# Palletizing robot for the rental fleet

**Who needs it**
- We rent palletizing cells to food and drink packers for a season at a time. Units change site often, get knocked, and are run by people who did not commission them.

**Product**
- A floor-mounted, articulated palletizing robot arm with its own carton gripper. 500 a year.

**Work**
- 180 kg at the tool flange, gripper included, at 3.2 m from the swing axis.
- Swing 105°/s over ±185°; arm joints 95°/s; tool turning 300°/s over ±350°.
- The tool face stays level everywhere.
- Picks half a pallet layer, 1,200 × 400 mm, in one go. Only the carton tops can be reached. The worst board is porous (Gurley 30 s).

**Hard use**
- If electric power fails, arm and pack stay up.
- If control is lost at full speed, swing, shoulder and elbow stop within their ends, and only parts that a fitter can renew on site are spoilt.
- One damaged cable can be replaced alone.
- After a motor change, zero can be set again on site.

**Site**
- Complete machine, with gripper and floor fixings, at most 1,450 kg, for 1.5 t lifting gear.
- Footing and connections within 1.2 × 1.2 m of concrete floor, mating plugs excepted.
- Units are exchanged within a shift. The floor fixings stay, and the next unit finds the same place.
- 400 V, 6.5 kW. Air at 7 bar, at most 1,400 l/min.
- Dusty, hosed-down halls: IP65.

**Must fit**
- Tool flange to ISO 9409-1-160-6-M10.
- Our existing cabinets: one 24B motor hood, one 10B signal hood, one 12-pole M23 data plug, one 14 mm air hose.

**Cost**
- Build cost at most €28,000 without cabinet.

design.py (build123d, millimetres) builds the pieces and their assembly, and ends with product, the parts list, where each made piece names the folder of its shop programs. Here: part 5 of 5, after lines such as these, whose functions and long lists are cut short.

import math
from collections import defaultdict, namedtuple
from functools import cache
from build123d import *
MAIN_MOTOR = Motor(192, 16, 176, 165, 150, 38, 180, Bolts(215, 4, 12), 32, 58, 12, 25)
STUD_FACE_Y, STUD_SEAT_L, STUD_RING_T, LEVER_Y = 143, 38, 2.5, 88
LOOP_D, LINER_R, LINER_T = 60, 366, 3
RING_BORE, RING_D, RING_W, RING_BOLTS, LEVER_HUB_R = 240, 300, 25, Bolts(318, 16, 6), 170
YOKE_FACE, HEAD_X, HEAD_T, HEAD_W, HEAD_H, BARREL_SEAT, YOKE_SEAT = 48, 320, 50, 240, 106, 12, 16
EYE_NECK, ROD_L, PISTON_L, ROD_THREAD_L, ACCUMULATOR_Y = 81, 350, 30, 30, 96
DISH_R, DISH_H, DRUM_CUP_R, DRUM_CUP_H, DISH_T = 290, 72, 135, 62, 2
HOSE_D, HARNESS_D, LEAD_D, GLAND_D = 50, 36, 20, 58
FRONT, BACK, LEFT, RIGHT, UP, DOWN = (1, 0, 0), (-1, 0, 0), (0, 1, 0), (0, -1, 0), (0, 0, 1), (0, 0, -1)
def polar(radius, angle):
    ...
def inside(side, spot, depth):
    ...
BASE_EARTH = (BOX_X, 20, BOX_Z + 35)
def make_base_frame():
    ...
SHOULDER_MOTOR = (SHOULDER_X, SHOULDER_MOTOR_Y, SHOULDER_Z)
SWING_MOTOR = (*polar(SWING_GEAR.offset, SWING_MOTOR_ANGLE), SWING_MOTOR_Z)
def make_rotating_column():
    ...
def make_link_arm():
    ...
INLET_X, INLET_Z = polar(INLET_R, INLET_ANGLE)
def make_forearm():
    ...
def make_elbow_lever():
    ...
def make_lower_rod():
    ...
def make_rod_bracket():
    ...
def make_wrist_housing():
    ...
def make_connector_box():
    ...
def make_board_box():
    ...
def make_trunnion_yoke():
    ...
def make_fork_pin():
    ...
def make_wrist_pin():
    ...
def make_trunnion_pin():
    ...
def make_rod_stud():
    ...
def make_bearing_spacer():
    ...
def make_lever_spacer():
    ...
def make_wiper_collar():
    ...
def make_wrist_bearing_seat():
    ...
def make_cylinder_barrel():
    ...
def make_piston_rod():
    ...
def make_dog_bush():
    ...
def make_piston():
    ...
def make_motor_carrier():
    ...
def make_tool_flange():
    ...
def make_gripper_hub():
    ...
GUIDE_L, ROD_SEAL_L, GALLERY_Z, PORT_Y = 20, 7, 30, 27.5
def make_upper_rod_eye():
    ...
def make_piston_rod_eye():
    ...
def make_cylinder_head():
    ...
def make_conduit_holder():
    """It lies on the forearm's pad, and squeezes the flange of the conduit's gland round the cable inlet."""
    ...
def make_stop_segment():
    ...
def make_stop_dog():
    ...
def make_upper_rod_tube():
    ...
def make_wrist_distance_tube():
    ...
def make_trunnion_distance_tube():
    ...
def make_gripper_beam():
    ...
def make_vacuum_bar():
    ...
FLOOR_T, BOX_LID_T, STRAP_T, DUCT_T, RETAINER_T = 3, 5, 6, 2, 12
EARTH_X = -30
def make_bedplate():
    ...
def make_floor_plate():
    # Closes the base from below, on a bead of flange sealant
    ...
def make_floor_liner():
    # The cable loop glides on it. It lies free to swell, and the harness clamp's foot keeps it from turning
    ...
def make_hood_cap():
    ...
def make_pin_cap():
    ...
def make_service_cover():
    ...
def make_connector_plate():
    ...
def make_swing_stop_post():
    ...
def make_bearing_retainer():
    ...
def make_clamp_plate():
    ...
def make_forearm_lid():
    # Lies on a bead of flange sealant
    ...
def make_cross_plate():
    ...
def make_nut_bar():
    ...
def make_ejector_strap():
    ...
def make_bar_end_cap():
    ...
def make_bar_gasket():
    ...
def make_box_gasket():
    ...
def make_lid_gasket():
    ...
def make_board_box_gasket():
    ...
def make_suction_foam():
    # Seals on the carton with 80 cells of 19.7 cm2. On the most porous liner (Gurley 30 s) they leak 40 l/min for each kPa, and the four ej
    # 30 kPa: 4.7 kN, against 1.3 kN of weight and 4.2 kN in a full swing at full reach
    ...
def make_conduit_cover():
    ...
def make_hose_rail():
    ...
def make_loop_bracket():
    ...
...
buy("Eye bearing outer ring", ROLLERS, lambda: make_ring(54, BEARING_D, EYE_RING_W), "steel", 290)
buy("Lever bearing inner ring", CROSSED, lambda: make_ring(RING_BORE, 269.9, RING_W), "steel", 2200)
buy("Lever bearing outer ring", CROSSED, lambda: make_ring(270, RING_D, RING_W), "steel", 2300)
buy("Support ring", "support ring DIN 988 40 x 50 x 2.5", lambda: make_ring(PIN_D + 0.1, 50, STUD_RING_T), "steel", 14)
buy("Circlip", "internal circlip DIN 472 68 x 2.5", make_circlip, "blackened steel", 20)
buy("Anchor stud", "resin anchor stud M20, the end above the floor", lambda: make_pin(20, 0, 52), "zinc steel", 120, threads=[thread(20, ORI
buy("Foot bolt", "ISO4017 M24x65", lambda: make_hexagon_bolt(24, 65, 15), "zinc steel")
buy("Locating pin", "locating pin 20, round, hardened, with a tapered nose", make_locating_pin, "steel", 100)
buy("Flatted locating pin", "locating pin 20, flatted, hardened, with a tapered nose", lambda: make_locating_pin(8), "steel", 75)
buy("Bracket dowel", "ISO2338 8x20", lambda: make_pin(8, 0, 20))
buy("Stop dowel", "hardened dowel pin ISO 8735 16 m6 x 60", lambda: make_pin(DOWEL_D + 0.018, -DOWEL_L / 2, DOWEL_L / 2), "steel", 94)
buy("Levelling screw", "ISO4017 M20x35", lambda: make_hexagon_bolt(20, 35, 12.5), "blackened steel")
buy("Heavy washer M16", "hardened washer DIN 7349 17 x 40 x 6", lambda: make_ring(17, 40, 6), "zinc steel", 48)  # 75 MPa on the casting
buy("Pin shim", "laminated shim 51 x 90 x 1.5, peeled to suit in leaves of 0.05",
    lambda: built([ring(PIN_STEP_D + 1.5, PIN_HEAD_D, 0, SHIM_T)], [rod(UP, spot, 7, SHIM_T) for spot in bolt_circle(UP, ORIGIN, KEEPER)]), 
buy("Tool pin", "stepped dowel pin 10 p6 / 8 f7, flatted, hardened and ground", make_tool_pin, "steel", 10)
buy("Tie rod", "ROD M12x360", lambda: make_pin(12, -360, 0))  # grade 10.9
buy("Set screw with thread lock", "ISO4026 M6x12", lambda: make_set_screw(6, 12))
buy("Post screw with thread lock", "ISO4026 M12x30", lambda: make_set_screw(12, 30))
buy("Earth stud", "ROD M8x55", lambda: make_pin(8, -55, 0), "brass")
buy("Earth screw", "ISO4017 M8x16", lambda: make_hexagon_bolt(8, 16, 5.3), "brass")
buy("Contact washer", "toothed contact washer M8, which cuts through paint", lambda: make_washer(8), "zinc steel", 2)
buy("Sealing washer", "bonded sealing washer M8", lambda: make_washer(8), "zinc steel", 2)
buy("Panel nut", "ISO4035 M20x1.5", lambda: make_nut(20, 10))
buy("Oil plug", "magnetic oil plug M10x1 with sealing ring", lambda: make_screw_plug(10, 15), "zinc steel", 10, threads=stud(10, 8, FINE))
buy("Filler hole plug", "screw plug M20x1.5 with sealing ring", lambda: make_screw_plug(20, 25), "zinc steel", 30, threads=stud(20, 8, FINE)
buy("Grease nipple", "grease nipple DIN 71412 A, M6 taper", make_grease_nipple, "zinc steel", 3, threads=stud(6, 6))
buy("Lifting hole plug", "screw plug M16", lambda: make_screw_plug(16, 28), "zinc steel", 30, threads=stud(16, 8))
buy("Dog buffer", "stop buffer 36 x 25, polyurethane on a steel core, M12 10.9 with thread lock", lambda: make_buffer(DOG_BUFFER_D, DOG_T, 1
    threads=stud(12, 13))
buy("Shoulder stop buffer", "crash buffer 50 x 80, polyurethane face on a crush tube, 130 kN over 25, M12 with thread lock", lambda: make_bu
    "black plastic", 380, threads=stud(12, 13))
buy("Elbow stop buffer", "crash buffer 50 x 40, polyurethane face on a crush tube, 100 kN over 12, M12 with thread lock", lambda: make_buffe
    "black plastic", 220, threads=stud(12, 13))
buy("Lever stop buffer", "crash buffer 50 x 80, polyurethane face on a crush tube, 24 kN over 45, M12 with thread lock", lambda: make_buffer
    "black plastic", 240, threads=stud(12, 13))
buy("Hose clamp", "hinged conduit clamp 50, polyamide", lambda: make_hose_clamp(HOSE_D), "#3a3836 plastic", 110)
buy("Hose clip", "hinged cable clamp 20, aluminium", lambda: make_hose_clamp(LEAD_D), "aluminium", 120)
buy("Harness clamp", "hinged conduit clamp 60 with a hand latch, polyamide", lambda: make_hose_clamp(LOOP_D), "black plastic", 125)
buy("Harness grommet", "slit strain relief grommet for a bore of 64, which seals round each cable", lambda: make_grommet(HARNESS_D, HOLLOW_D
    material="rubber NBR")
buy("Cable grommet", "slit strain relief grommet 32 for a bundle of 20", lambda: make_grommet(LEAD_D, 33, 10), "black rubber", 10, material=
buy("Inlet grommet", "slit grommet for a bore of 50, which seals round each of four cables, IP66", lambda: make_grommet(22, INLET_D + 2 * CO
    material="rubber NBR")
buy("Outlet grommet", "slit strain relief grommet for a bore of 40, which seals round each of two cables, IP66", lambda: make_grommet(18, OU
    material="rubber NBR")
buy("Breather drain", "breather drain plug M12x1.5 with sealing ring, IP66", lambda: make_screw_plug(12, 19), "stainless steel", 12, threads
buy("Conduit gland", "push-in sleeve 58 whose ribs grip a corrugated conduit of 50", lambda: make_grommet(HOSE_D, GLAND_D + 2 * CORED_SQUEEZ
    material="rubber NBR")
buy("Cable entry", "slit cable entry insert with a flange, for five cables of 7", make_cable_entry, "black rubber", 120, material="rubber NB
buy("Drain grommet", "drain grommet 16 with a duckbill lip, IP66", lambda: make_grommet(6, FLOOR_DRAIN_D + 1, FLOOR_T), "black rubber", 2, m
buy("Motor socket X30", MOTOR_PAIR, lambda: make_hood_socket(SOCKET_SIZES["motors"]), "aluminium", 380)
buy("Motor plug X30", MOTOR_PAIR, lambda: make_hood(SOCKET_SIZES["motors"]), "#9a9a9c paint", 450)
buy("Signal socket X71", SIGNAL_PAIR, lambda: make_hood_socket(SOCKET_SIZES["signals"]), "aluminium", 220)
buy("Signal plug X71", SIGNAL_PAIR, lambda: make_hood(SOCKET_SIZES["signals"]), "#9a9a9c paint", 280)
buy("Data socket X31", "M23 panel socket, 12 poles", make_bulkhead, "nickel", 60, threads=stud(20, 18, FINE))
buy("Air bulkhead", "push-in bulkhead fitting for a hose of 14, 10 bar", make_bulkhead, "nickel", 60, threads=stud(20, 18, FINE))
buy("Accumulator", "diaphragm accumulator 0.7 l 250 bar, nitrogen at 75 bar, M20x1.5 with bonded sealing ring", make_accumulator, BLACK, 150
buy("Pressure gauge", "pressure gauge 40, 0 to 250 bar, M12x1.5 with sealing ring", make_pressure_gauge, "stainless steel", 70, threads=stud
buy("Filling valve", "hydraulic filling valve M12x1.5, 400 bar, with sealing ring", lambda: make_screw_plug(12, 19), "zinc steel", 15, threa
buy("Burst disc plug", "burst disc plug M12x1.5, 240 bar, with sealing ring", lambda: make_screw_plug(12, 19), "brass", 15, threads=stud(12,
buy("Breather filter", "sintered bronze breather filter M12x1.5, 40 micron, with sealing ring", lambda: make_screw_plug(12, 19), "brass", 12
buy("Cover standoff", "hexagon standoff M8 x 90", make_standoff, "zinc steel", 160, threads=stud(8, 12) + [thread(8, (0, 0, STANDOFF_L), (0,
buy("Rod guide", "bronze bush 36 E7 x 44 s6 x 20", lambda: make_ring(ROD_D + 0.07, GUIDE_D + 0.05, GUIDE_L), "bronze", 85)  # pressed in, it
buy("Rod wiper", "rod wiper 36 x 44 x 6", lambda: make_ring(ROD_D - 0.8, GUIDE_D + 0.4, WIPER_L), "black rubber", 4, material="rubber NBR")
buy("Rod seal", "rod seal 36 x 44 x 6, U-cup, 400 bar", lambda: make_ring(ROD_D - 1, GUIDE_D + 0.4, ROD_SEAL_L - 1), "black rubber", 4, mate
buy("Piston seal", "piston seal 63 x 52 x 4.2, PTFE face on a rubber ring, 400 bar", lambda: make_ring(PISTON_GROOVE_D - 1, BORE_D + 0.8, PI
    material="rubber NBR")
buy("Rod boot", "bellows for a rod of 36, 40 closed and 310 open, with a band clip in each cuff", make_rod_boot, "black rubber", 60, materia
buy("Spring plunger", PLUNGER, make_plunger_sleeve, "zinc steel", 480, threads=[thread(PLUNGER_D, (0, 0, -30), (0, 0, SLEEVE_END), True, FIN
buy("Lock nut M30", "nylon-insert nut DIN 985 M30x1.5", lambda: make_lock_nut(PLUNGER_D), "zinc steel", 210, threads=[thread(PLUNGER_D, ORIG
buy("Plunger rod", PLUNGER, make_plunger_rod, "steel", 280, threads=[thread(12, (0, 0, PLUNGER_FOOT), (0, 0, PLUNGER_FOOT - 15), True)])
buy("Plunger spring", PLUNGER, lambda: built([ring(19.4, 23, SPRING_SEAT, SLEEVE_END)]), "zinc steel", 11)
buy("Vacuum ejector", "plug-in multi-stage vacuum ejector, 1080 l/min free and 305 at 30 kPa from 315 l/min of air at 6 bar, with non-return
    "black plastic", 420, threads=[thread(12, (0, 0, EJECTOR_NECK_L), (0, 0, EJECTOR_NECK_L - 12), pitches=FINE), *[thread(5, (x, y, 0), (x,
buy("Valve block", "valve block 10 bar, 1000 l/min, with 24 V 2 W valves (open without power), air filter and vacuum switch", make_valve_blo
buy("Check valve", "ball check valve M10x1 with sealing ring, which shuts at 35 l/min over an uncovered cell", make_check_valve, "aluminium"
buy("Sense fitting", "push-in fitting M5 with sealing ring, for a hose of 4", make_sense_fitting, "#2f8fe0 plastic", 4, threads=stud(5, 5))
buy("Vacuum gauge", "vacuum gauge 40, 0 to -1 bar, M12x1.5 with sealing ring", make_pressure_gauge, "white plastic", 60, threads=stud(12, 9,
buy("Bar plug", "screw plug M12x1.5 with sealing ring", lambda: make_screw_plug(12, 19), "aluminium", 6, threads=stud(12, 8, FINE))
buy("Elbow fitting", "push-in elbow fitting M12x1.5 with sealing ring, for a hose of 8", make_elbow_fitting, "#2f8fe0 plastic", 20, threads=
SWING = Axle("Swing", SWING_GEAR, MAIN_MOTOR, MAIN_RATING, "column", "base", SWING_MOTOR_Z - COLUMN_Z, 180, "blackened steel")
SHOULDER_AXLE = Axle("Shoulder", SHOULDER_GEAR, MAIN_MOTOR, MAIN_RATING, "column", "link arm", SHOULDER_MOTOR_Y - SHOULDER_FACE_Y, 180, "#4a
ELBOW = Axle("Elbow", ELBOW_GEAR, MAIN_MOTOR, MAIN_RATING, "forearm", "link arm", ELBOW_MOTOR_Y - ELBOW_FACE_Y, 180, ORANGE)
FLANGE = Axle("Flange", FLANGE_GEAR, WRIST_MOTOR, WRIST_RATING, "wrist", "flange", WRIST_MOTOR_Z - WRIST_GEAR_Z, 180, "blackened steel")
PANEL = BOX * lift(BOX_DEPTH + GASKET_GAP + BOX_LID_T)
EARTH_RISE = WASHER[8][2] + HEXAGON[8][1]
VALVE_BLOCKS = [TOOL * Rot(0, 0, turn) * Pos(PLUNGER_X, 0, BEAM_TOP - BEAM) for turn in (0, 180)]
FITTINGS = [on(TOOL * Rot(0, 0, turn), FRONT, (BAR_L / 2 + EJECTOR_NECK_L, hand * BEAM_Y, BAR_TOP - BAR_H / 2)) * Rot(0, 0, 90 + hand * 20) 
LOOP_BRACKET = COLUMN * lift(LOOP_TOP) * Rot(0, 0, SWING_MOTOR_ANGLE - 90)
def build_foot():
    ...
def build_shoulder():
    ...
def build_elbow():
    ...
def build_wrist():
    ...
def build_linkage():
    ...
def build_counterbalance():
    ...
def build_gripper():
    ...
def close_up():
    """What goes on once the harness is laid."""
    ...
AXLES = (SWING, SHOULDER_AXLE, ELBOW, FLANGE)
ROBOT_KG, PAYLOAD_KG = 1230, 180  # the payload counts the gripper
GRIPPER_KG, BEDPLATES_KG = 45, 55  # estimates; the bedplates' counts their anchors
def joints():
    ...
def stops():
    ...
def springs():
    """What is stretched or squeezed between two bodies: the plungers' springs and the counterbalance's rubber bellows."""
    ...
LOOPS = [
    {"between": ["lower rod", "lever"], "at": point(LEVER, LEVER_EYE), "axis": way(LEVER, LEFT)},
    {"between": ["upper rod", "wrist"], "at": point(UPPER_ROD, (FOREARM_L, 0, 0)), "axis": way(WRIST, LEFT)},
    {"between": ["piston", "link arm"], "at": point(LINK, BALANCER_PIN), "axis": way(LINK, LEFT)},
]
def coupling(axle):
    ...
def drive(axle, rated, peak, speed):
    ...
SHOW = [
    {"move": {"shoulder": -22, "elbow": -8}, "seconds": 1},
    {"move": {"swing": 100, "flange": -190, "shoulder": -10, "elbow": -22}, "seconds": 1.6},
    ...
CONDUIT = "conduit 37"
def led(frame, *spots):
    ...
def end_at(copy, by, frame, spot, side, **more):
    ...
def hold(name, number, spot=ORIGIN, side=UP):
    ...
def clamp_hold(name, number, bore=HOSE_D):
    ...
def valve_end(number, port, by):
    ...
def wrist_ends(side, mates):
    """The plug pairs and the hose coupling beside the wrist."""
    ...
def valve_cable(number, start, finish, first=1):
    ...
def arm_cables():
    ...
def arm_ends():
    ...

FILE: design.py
def arm_harness():
    clamps = ("side", "front", "tool front", "link foot", "tool link foot", "link head", "tool link head", "rail arm", "rail root", "rail tip", "wrist")
    holds = {name: clamp_hold("Hose clamp", k + 1) for k, name in enumerate(clamps)} | {
        "floor": clamp_hold("Harness clamp", 1, LOOP_D), "loop": clamp_hold("Harness clamp", 2, LOOP_D), "column": hold("Harness grommet", 1, (0, 0, -8)),
        "bay": {"at": point(COLUMN, (-135, 0, 640)), "along": way(COLUMN, BACK)},
        "rear gland": hold("Conduit gland", 1, (0, 0, -8)), "tool gland": hold("Conduit gland", 2, (0, 0, -8)),
        "holder": hold("Conduit gland", 3, (0, 0, -8)),
        "inlet": hold("Inlet grommet", 1, (0, 0, -6)), "outlet": hold("Outlet grommet", 1, (0, 0, -3)), "motor outlet": hold("Outlet grommet", 2, (0, 0, -3)),
    }
    # From the floor's clamp two turns of flat spiral lead in to the clamp that turns with the column; over the swing they wind half a turn each way,
    # and only bend. From there up through the reducer the bundle turns as one with the column
    radii = (295, 271, 256, 244, 232, 222, 212, 202, 193, 185, 176, 168, 160, 152, 144, 137)
    coil = [(*polar(r, 93 - 46 * k), max(54, 10 + 4 * k)) for k, r in enumerate(radii)]
    riser = [(66, 100, -178), (72, 15, -150), (30, -8, -93), (0, 0, 0), (0, 0, 140)]
    inside_base = [
        {"via": ["X30", 440, *led(BASE, (-400, 130, 150)), "floor"], "cover": "ties"}, ["X71", 450, *led(BASE, (-400, 95, 150)), "floor"],
        ["X31", 525, *led(BASE, (-400, -30, 150), (-330, 90, 100)), "floor"], ["air", 595, *led(BASE, (-400, -100, 150), (-335, 60, 110)), "floor"], ["X30", 190, "earth"],
        {"via": ["floor", 2700, *led(BASE, *coil), "loop"], "cover": "conduit 45"}, {"via": ["loop", 610, *led(LOOP_BRACKET, *riser), "column"], "cover": "spiral"},
    ]
    to_board = {"data": 280, "swing input": 295, "shoulder input": 310, "elbow input": 330, "flange input": 350}
    inside_column = [
        {"via": ["column", 250, *led(COLUMN, (-30, 0, 610)), "bay"], "cover": "ties"}, ["column", 164, "tool gland"],
        ["column", 472, *led(COLUMN, (5, 0, 570), (45, 15, 645), (100, 80, 680), (130, 170, 670), (205, 212, 659)), "shoulder motor"],
        ["bay", 470, *led(COLUMN, (-50, 0, 670), (40, 10, 690), (98, 80, 700), (130, 170, 682), (180, 235, 659)), "shoulder resolver"],
        *[["bay", length, *led(COLUMN, (-215, 40, 630), (-245, 130, 630), (-200, 225, z)), f"swing {kind}"] for kind, length, z in (("motor", 410, 640), ("resolver", 385, 670))],
        *[["bay", length, plug] for plug, length in to_board.items()],
        {"via": ["bay", 435, *led(COLUMN, (-310, 70, 570)), "rear gland"], "cover": "ties"},
    ]
    inside_forearm = [
        ["holder", 56.5, "inlet"], {"via": ["inlet", 340, *led(FOREARM, (INLET_X, 0, 0)), "motor outlet"], "cover": "braid"},
        *[["motor outlet", length, f"elbow {kind}"] for kind, length in (("motor", 300), ("resolver", 320))],
        {"via": ["inlet", 1090, *led(FOREARM, (320, 0, 110), (1050, 20, 5)), "outlet"], "cover": "braid"},
        *[["outlet", length, *led(WRIST, (0, -260, 70)), f"flange {kind}"] for kind, length in (("motor", 580), ("resolver", 540))],
    ]
    conduits = [
        ["rear gland", 420, *led(COLUMN, (-300, 413, 535), (-189, 444, 524)), "side"],
        ["side", 895, *led(COLUMN, (224, 416, 522), (338, 343, 520), (410, 242, 515), (440, 60, 515)), "front"],
        ["front", 900, *led(COLUMN, (420, -350, 530), (400, -470, 700)), "link foot"], ["link foot", 519, "link head"],
        ["link head", 760, *led(COLUMN, (820, -400, 1700), (960, -375, 1765), (1055, -345, 1880), (1082, -250, 1938)), "holder"],
        ["tool gland", 314, "tool front"], ["tool front", 775, *led(COLUMN, (350, -400, 580), (340, -450, 780)), "tool link foot"],
        ["tool link foot", 805, "tool link head"],
        ["tool link head", 800, *led(COLUMN, (850, -465, 2010), (970, -500, 2075), (1100, -480, 2050), (1185, -385, 1940)), "rail arm"],
        ["rail root", 609, "rail tip"], ["rail tip", 585, *led(WRIST, (-120, -215, 135), (0, -275, 85), (140, -250, 10)), "wrist"],
    ]
    runs = inside_base + inside_column + inside_forearm + [{"via": via, "cover": CONDUIT} for via in conduits]
    runs += [["rail arm", 225, *led(FOREARM, (400, -160, 92)), "rail root"], ["wrist", 195, "wrist air"], ["wrist", 140, "wrist 1"], ["wrist", 130, "wrist 2"]]
    return {"name": "Arm", "after": "Elbow fitting-4", "ends": arm_ends(), "holds": holds, "runs": runs, "cables": arm_cables(),
            "wires": [["PE", "X30.25", "earth.1", "4 mm2 green-yellow"]]}


def tool_harness():
    ends = {"valve air": valve_end(1, "air in", "fitting"), "valve 1": valve_end(1, "signal", "M12 4"), "valve 2": valve_end(2, "signal", "M12 4")}
    holds = {"wrist clip": clamp_hold("Hose clip", 1, LEAD_D), "dish clip": clamp_hold("Hose clip", 2, LEAD_D), "dish hole": hold("Cable grommet", 1, (0, 0, -3))}
    inner, outer = DRUM_CUP_R + 16, DISH_R - 24
    slack = [(*polar(r, angle), 14) for r, angle in ((inner, 10), (inner, -40), (inner, -90), (inner, -135), (208, -160), (outer, -135), (outer, -95), (outer, -65))]
    runs = [
        ["wrist air", 140, "wrist clip"], ["wrist 1", 145, "wrist clip"], ["wrist 2", 110, "wrist clip"],
        {"via": ["wrist clip", 1490, *led(TOOL, *slack), "dish clip"], "cover": "spiral"},
        {"via": ["dish clip", 230, *led(TOOL, (224, -16, 60)), "dish hole"], "cover": "spiral"},
        ["dish hole", 172, "valve air"], ["dish hole", 140, "valve 1"], ["dish hole", 585, *led(TOOL, (160, -20, -62), (-160, -20, -62)), "valve 2"],
    ]
    cables = [{"kind": "black PU hose 12x9", "d": 12, "from": "wrist air", "to": "valve air"}, *[valve_cable(n, f"wrist {n}", f"valve {n}") for n in (1, 2)]]
    return {"name": "Tool", "after": "Elbow fitting-4", "ends": wrist_ends(FRONT, "Arm") | ends, "holds": holds, "runs": runs, "cables": cables}


def earth_lead():
    ends = {"stud": end_at("Earth stud-1", "ring M8", PANEL, (EARTH_X, 0, -BOX_LID_T - EARTH_RISE), FRONT, row=way(PANEL, DOWN)),
            "frame": end_at("Earth screw-1", "ring M8", BASE, inside(FRONT, BASE_EARTH, WASHER[8][2]), DOWN, row=way(BASE, BACK))}
    return {"name": "Base earth", "after": "Elbow fitting-4", "ends": ends, "runs": [["stud", 260, "frame"]], "wires": [["PE", "stud.1", "frame.1", "6 mm2 green-yellow"]]}


def hose(name, kind, d, start, finish, length):
    return {"name": name, "ends": {"a": start, "b": finish}, "runs": [["a", length, "b"]], "cables": [{"kind": kind, "d": d, "from": "a", "to": "b"}]}


def harnesses():
    hoses = [hose("Air link", "black PU hose 12x9", 12, valve_end(1, "air on", "fitting"), valve_end(2, "air in", "fitting"), 705)]
    for k, fitting in enumerate(FITTINGS):
        port = end_at(f"Valve block-{k // 2 + 1}", "fitting", VALVE_BLOCKS[k // 2], VALVE_OUTLETS[k % 2], FRONT)
        hoses.append(hose(f"Ejector hose {k + 1}", "black PU hose 8x6", 8, port, end_at(f"Elbow fitting-{k + 1}", "fitting", fitting, FITTING_MOUTH, FRONT), 275))
    for k, fitting in enumerate(PLACES["Sense fitting"]):
        port = end_at(f"Sense fitting-{k + 1}", "fitting", fitting, SENSE_MOUTH, UP)
        hoses.append(hose(f"Sense hose {k + 1}", "black PU hose 4x2.5", 4, valve_end(k + 1, "sense", "fitting"), port, 295))
    return [arm_harness(), tool_harness(), earth_lead(), *hoses]


if __name__ == "__main__":
    order = [*build_foot(), *build_shoulder(), *build_elbow(), *build_wrist(), *build_linkage(), *build_counterbalance(), *build_gripper(), *close_up()]

    def placed(name, piece=None):
        piece = piece or BOUGHT[name]()
        return [place * piece for place in PLACES[name]]

    assembly = Compound(children=[
        *placed("Bedplate", make_bedplate()),  # Bedplate
        *placed("Base frame", make_base_frame()),  # Base frame
        *placed("Floor plate", make_floor_plate()),  # Floor plate
        *placed("Service cover", make_service_cover()),  # Service cover
        *placed("Connector box", make_connector_box()),  # Connector box
        *placed("Connector plate", make_connector_plate()),  # Connector plate
        *placed("Rotating column", make_rotating_column()),  # Rotating column
        *placed("Stop dog", make_stop_dog()),  # Stop dog
        *placed("Dog bush", make_dog_bush()),  # Dog bush
        *placed("Board box", make_board_box()),  # Board box
        *placed("Resolver board", make_resolver_board()),  # Resolver board
        *placed("Link arm", make_link_arm()),  # Link arm
        *placed("Conduit cover", make_conduit_cover()),  # Conduit cover
        *placed("Clamp plate", make_clamp_plate()),  # Clamp plate
        *placed("Forearm", make_forearm()),  # Forearm
        *placed("Forearm lid", make_forearm_lid()),  # Forearm lid
        *placed("Swing stop post", make_swing_stop_post()),  # Swing stop post
        *placed("Wiper collar", make_wiper_collar()),  # Wiper collar
        *placed("Wrist bearing seat", make_wrist_bearing_seat()),  # Wrist bearing seat
        *placed("Motor carrier", make_motor_carrier()),  # Motor carrier
        *placed("Lever spacer", make_lever_spacer()),  # Lever spacer
        *placed("Conduit holder", make_conduit_holder()),  # Conduit holder
        *placed("Hose rail", make_hose_rail()),  # Hose rail
        *placed("Elbow lever", make_elbow_lever()),  # Elbow lever
        *placed("Bearing retainer", make_bearing_retainer()),  # Bearing retainer
        *placed("Lower rod", make_lower_rod()),  # Lower rod
        *placed("Rod bracket", make_rod_bracket()),  # Rod bracket
        *placed("Upper rod tube", make_upper_rod_tube()),  # Upper rod tube
        *placed("Upper rod eye", make_upper_rod_eye()),  # Upper rod eye
        *placed("Rod stud", make_rod_stud()),  # Rod stud
        *placed("Fork pin", make_fork_pin()),  # Fork pin
        *placed("Wrist pin", make_wrist_pin()),  # Wrist pin
        *placed("Trunnion pin", make_trunnion_pin()),  # Trunnion pin
        *placed("Bearing spacer", make_bearing_spacer()),  # Bearing spacer
        *placed("Wrist housing", make_wrist_housing()),  # Wrist housing
        *placed("Tool flange", make_tool_flange()),  # Tool flange
        *placed("Trunnion yoke", make_trunnion_yoke()),  # Trunnion yoke
        *placed("Cylinder barrel", make_cylinder_barrel()),  # Cylinder barrel
        *placed("Cylinder head", make_cylinder_head()),  # Cylinder head
        *placed("Piston", make_piston()),  # Piston
        *placed("Piston rod", make_piston_rod()),  # Piston rod
        *placed("Piston rod eye", make_piston_rod_eye()),  # Piston rod eye
        *placed("Balancer cover", make_balancer_cover()),  # Balancer cover
        *placed("Hose dish", make_hose_dish()),  # Hose dish
        *placed("Hose drum", make_hose_drum()),  # Hose drum
        *placed("Gripper hub", make_gripper_hub()),  # Gripper hub
        *placed("Cross plate", make_cross_plate()),  # Cross plate
        *placed("Gripper beam", make_gripper_beam()),  # Gripper beam
        *placed("Ejector strap", make_ejector_strap()),  # Ejector strap
        *placed("Vacuum bar", make_vacuum_bar()),  # Vacuum bar
        *placed("Bar end cap", make_bar_end_cap()),  # Bar end cap
        *placed("Suction foam", make_suction_foam()),  # Suction foam
        *placed("Bar gasket", make_bar_gasket()),  # Bar gasket
        *placed("Box gasket", make_box_gasket()),  # Box gasket
        *placed("Lid gasket", make_lid_gasket()),  # Lid gasket
        *placed("Board box gasket", make_board_box_gasket()),  # Board box gasket
        *placed("Stop segment", make_stop_segment()),  # Stop segment
        *placed("Hood cap", make_hood_cap()),  # Hood cap
        *placed("Pin cap", make_pin_cap()),  # Pin cap
        *placed("Floor liner", make_floor_liner()),  # Floor liner
        *placed("Loop bracket", make_loop_bracket()),  # Loop bracket
        *placed("Wrist distance tube", make_wrist_distance_tube()),  # Wrist distance tube
        *placed("Trunnion distance tube", make_trunnion_distance_tube()),  # Trunnion distance tube
        *placed("Nut bar", make_nut_bar()),  # Nut bar
        *placed("Harness clamp"),  # Harness clamp
        *placed("Cap screw M6x35"),  # Cap screw M6x35
        *placed("Lock nut M6"),  # Lock nut M6
        *placed("Drain grommet"),  # Drain grommet
        *placed("Swing reducer case"),  # Swing reducer case
        *placed("Swing reducer carrier"),  # Swing reducer carrier
        *placed("Swing reducer main bearing"),  # Swing reducer main bearing
        *placed("Swing reducer output seal"),  # Swing reducer output seal
        *placed("Swing reducer input seal"),  # Swing reducer input seal
        *placed("Swing reducer cycloid disc"),  # Swing reducer cycloid disc
        *placed("Swing reducer crankshaft"),  # Swing reducer crankshaft
        *placed("Swing reducer input gear"),  # Swing reducer input gear
        *placed("Swing reducer tube seal"),  # Swing reducer tube seal
        *placed("Swing reducer centre gear"),  # Swing reducer centre gear
        *placed("Oil plug"),  # Oil plug
        *placed("O-ring 319x3"),  # O-ring 319x3
        *placed("Cap screw M12x60"),  # Cap screw M12x60
        *placed("Cap screw M16x60"),  # Cap screw M16x60
        *placed("Cap screw M6x16 with thread lock"),  # Cap screw M6x16 with thread lock
        *placed("Cap screw M6x12 with thread lock"),  # Cap screw M6x12 with thread lock
        *placed("Washer M24"),  # Washer M24
        *placed("Foot bolt"),  # Foot bolt
        *placed("Levelling screw"),  # Levelling screw
        *placed("Locating pin"),  # Locating pin
        *placed("Flatted locating pin"),  # Flatted locating pin
        *placed("Anchor stud"),  # Anchor stud
        *placed("Washer M20"),  # Washer M20
        *placed("Nut M20"),  # Nut M20
        *placed("Post screw with thread lock"),  # Post screw with thread lock
        *placed("Harness grommet"),  # Harness grommet
        *placed("Filler hole plug"),  # Filler hole plug
        *placed("Swing motor housing"),  # Swing motor housing
        *placed("Swing motor stator"),  # Swing motor stator
        *placed("Swing motor rotor"),  # Swing motor rotor
        *placed("Swing motor bearing"),  # Swing motor bearing
        *placed("Swing motor brake"),  # Swing motor brake
        *placed("Swing motor resolver"),  # Swing motor resolver
        *placed("Swing motor end cap"),  # Swing motor end cap
        *placed("Swing motor socket"),  # Swing motor socket
        *placed("Bonded seal M12"),  # Bonded seal M12
        *placed("Cap screw M12x40 with thread lock"),  # Cap screw M12x40 with thread lock
        *placed("Cap screw M12x35"),  # Cap screw M12x35
        *placed("Dog buffer"),  # Dog buffer
        *placed("Cap screw M20x65 with thread lock"),  # Cap screw M20x65 with thread lock
        *placed("Gauge cartridge 22"),  # Gauge cartridge 22
        *placed("Gauge cartridge 105"),  # Gauge cartridge 105
        *placed("Lifting hole plug"),  # Lifting hole plug
        *placed("Button screw M6x12 with thread lock"),  # Button screw M6x12 with thread lock
        *placed("Conduit gland"),  # Conduit gland
        *placed("Cable entry"),  # Cable entry
        *placed("Contact washer"),  # Contact washer
        *placed("Earth screw"),  # Earth screw
        *placed("Spacer sleeve 8"),  # Spacer sleeve 8
        *placed("Cap screw M8x25"),  # Cap screw M8x25
        *placed("Shoulder stop buffer"),  # Shoulder stop buffer
        *placed("Shoulder reducer case"),  # Shoulder reducer case
        *placed("Shoulder reducer carrier"),  # Shoulder reducer carrier
        *placed("Shoulder reducer main bearing"),  # Shoulder reducer main bearing
        *placed("Shoulder reducer output seal"),  # Shoulder reducer output seal
        *placed("Shoulder reducer input seal"),  # Shoulder reducer input seal
        *placed("Shoulder reducer cycloid disc"),  # Shoulder reducer cycloid disc
        *placed("Shoulder reducer crankshaft"),  # Shoulder reducer crankshaft
        *placed("Shoulder reducer input gear"),  # Shoulder reducer input gear
        *placed("O-ring 223x3"),  # O-ring 223x3
        *placed("Stop dowel"),  # Stop dowel
        *placed("Cap screw M12x90"),  # Cap screw M12x90
        *placed("Cap screw M12x160"),  # Cap screw M12x160
        *placed("Hose clamp"),  # Hose clamp
        *placed("Cap screw M6x30 with thread lock"),  # Cap screw M6x30 with thread lock
        *placed("Washer M16"),  # Washer M16
        *placed("Shoulder motor housing"),  # Shoulder motor housing
        *placed("Shoulder motor stator"),  # Shoulder motor stator
        *placed("Shoulder motor rotor"),  # Shoulder motor rotor
        *placed("Shoulder motor bearing"),  # Shoulder motor bearing
        *placed("Shoulder motor brake"),  # Shoulder motor brake
        *placed("Shoulder motor resolver"),  # Shoulder motor resolver
        *placed("Shoulder motor end cap"),  # Shoulder motor end cap
        *placed("Shoulder motor socket"),  # Shoulder motor socket
        *placed("Cap screw M12x130 with thread lock"),  # Cap screw M12x130 with thread lock
        *placed("Bearing cup"),  # Bearing cup
        *placed("Bearing cone"),  # Bearing cone
        *placed("Elbow stop buffer"),  # Elbow stop buffer
        *placed("Lever stop buffer"),  # Lever stop buffer
        *placed("Breather drain"),  # Breather drain
        *placed("Gauge cartridge 90"),  # Gauge cartridge 90
        *placed("Elbow reducer case"),  # Elbow reducer case
        *placed("Elbow reducer carrier"),  # Elbow reducer carrier
        *placed("Elbow reducer main bearing"),  # Elbow reducer main bearing
        *placed("Elbow reducer output seal"),  # Elbow reducer output seal
        *placed("Elbow reducer input seal"),  # Elbow reducer input seal
        *placed("Elbow reducer cycloid disc"),  # Elbow reducer cycloid disc
        *placed("Elbow reducer crankshaft"),  # Elbow reducer crankshaft
        *placed("Elbow reducer input gear"),  # Elbow reducer input gear
        *placed("Elbow reducer input bearing"),  # Elbow reducer input bearing
        *placed("O-ring 183x3"),  # O-ring 183x3
        *placed("Painted cap screw M10x70"),  # Painted cap screw M10x70
        *placed("Lever bearing outer ring"),  # Lever bearing outer ring
        *placed("Lever bearing inner ring"),  # Lever bearing inner ring
        *placed("Button screw M6x25 with thread lock"),  # Button screw M6x25 with thread lock
        *placed("Circlip"),  # Circlip
        *placed("Eye bearing outer ring"),  # Eye bearing outer ring
        *placed("Eye bearing inner ring"),  # Eye bearing inner ring
        *placed("Washer M12"),  # Washer M12
        *placed("Cap screw M12x50"),  # Cap screw M12x50
        *placed("Cap screw M10x90"),  # Cap screw M10x90
        *placed("Elbow motor housing"),  # Elbow motor housing
        *placed("Elbow motor stator"),  # Elbow motor stator
        *placed("Elbow motor rotor"),  # Elbow motor rotor
        *placed("Elbow motor bearing"),  # Elbow motor bearing
        *placed("Elbow motor brake"),  # Elbow motor brake
        *placed("Elbow motor resolver"),  # Elbow motor resolver
        *placed("Elbow motor end cap"),  # Elbow motor end cap
        *placed("Elbow motor socket"),  # Elbow motor socket
        *placed("Cap screw M12x280 with thread lock"),  # Cap screw M12x280 with thread lock
        *placed("Cap screw M8x16 with thread lock"),  # Cap screw M8x16 with thread lock
        *placed("Outlet grommet"),  # Outlet grommet
        *placed("Inlet grommet"),  # Inlet grommet
        *placed("Flange reducer case"),  # Flange reducer case
        *placed("Flange reducer carrier"),  # Flange reducer carrier
        *placed("Flange reducer main bearing"),  # Flange reducer main bearing
        *placed("Flange reducer output seal"),  # Flange reducer output seal
        *placed("Flange reducer input seal"),  # Flange reducer input seal
        *placed("Flange reducer cycloid disc"),  # Flange reducer cycloid disc
        *placed("Flange reducer crankshaft"),  # Flange reducer crankshaft
        *placed("Flange reducer input gear"),  # Flange reducer input gear
        *placed("O-ring 115x3"),  # O-ring 115x3
        *placed("Cap screw M8x40"),  # Cap screw M8x40
        *placed("Cap screw M8x35"),  # Cap screw M8x35
        *placed("Flange motor housing"),  # Flange motor housing
        *placed("Flange motor stator"),  # Flange motor stator
        *placed("Flange motor rotor"),  # Flange motor rotor
        *placed("Flange motor bearing"),  # Flange motor bearing
        *placed("Flange motor brake"),  # Flange motor brake
        *placed("Flange motor resolver"),  # Flange motor resolver
        *placed("Flange motor end cap"),  # Flange motor end cap
        *placed("Flange motor socket"),  # Flange motor socket
        *placed("Bonded seal M8"),  # Bonded seal M8
        *placed("Cap screw M8x90 with thread lock"),  # Cap screw M8x90 with thread lock
        *placed("Hose clip"),  # Hose clip
        *placed("Pin shim"),  # Pin shim
        *placed("Cap screw M8x25 with thread lock"),  # Cap screw M8x25 with thread lock
        *placed("Grease nipple"),  # Grease nipple
        *placed("Bracket dowel"),  # Bracket dowel
        *placed("Heavy washer M16"),  # Heavy washer M16
        *placed("Cap screw M16x55 with thread lock"),  # Cap screw M16x55 with thread lock
        *placed("Support ring"),  # Support ring
        *placed("O-ring 20x3"),  # O-ring 20x3
        *placed("Breather filter"),  # Breather filter
        *placed("Piston seal"),  # Piston seal
        *placed("Rod seal"),  # Rod seal
        *placed("Rod guide"),  # Rod guide
        *placed("Accumulator"),  # Accumulator
        *placed("Pressure gauge"),  # Pressure gauge
        *placed("Filling valve"),  # Filling valve
        *placed("Burst disc plug"),  # Burst disc plug
        *placed("Rod wiper"),  # Rod wiper
        *placed("O-ring 73x3"),  # O-ring 73x3
        *placed("Tie rod"),  # Tie rod
        *placed("Lock nut M12"),  # Lock nut M12
        *placed("Rod boot"),  # Rod boot
        *placed("Set screw with thread lock"),  # Set screw with thread lock
        *placed("Cover standoff"),  # Cover standoff
        *placed("Washer M8"),  # Washer M8
        *placed("Button screw M8x16 with nylon patch"),  # Button screw M8x16 with nylon patch
        *placed("Spring plunger"),  # Spring plunger
        *placed("Plunger spring"),  # Plunger spring
        *placed("Plunger rod"),  # Plunger rod
        *placed("Cap screw M10x25 with thread lock"),  # Cap screw M10x25 with thread lock
        *placed("Lock nut M30"),  # Lock nut M30
        *placed("Valve block"),  # Valve block
        *placed("Check valve"),  # Check valve
        *placed("Vacuum ejector"),  # Vacuum ejector
        *placed("Cap screw M5x20"),  # Cap screw M5x20
        *placed("Sense fitting"),  # Sense fitting
        *placed("Vacuum gauge"),  # Vacuum gauge
        *placed("Bar plug"),  # Bar plug
        *placed("Elbow fitting"),  # Elbow fitting
        *placed("Tool pin"),  # Tool pin
        *placed("Button screw M6x16 with thread lock"),  # Button screw M6x16 with thread lock
        *placed("Cable grommet"),  # Cable grommet
        *placed("Cap screw M10x50"),  # Cap screw M10x50
        *placed("Cap screw M3x6 with thread lock"),  # Cap screw M3x6 with thread lock
        *placed("Earth stud"),  # Earth stud
        *placed("Nut M8"),  # Nut M8
        *placed("Lock nut M8"),  # Lock nut M8
        *placed("Sealing washer"),  # Sealing washer
        *placed("Motor socket X30"),  # Motor socket X30
        *placed("Motor plug X30"),  # Motor plug X30
        *placed("Cap screw M4x10 with thread lock"),  # Cap screw M4x10 with thread lock
        *placed("Signal socket X71"),  # Signal socket X71
        *placed("Signal plug X71"),  # Signal plug X71
        *placed("Data socket X31"),  # Data socket X31
        *placed("Panel nut"),  # Panel nut
        *placed("Air bulkhead"),  # Air bulkhead
        *placed("Spacer sleeve 5"),  # Spacer sleeve 5
        *placed("Cap screw M5x40"),  # Cap screw M5x40
        *placed("Button screw M8x20 with thread lock"),  # Button screw M8x20 with thread lock
    ])

    product = {
        "name": "Four-axis palletizing robot with vacuum gripper",
        "yearly": 500,
        "pieces": PIECES,
        "bodies": dict(BODIES),
        "joins": JOINS,
        "joints": joints(),
        "loops": LOOPS,
        "couples": [coupling(axle) for axle in AXLES],
        "stops": stops(),
        "springs": springs(),
        "followers": [{"joint": "stop dog", "between": ["Stop dog-1", "Swing stop post-1"], "pushed": True}],
        # Rated: the motor's lasting torque at a cycle's mean of 1500 rpm (22.2 and 9.1 N m), times the ratio, at 88%; top speed is held for moments only.
        # The shoulder's figures are its motor's alone; the counterbalance carries the rest, and is no drive
        "drives": [drive(SWING, 3300, 10000, 105), drive(SHOULDER_AXLE, 3600, 11000, 95), drive(ELBOW, 3600, 9000, 95), drive(FLANGE, 450, 1400, 300)],
        "tools": [{"on": "Tool flange-1", "at": point(TOOL), "payload_kg": PAYLOAD_KG - GRIPPER_KG}],
        "tolerances": {
            "Rotating column": {"features": [{"at": inside(side, spot, 3), "d": MAIN_MOTOR.pilot, "size": "H8"} for side, spot in ((UP, SWING_MOTOR), (LEFT, SHOULDER_MOTOR))]},
            "Elbow lever": {"features": [{"at": (0, STUD_FACE_Y - RING_W / 2, 0), "d": RING_D, "size": "H7"}]},
            "together": [["Conduit holder", "Forearm"]],
        },
        "harnesses": harnesses(),
        "order": order,
        "show": SHOW,
        "stands": False,
        "mounted": [f"Bedplate-{k + 1}" for k in range(4)] + [f"Anchor stud-{k + 1}" for k in range(12)],
        "spec": {"grams": 1000 * (ROBOT_KG + GRIPPER_KG + BEDPLATES_KG), "volts": 400, "watts": 6500, "ip": 65, "mates": [["Tool flange-1", "PCD 160"]],
                 "flows": [{"of": "oil", "bar": 180, "in": point(CYLINDER, (HEAD_X - 10, PORT_Y - 3, 0)), "out": point(CYLINDER, (HEAD_X - 10, ACCUMULATOR_Y, 0)), "bore": 5}]},
    }
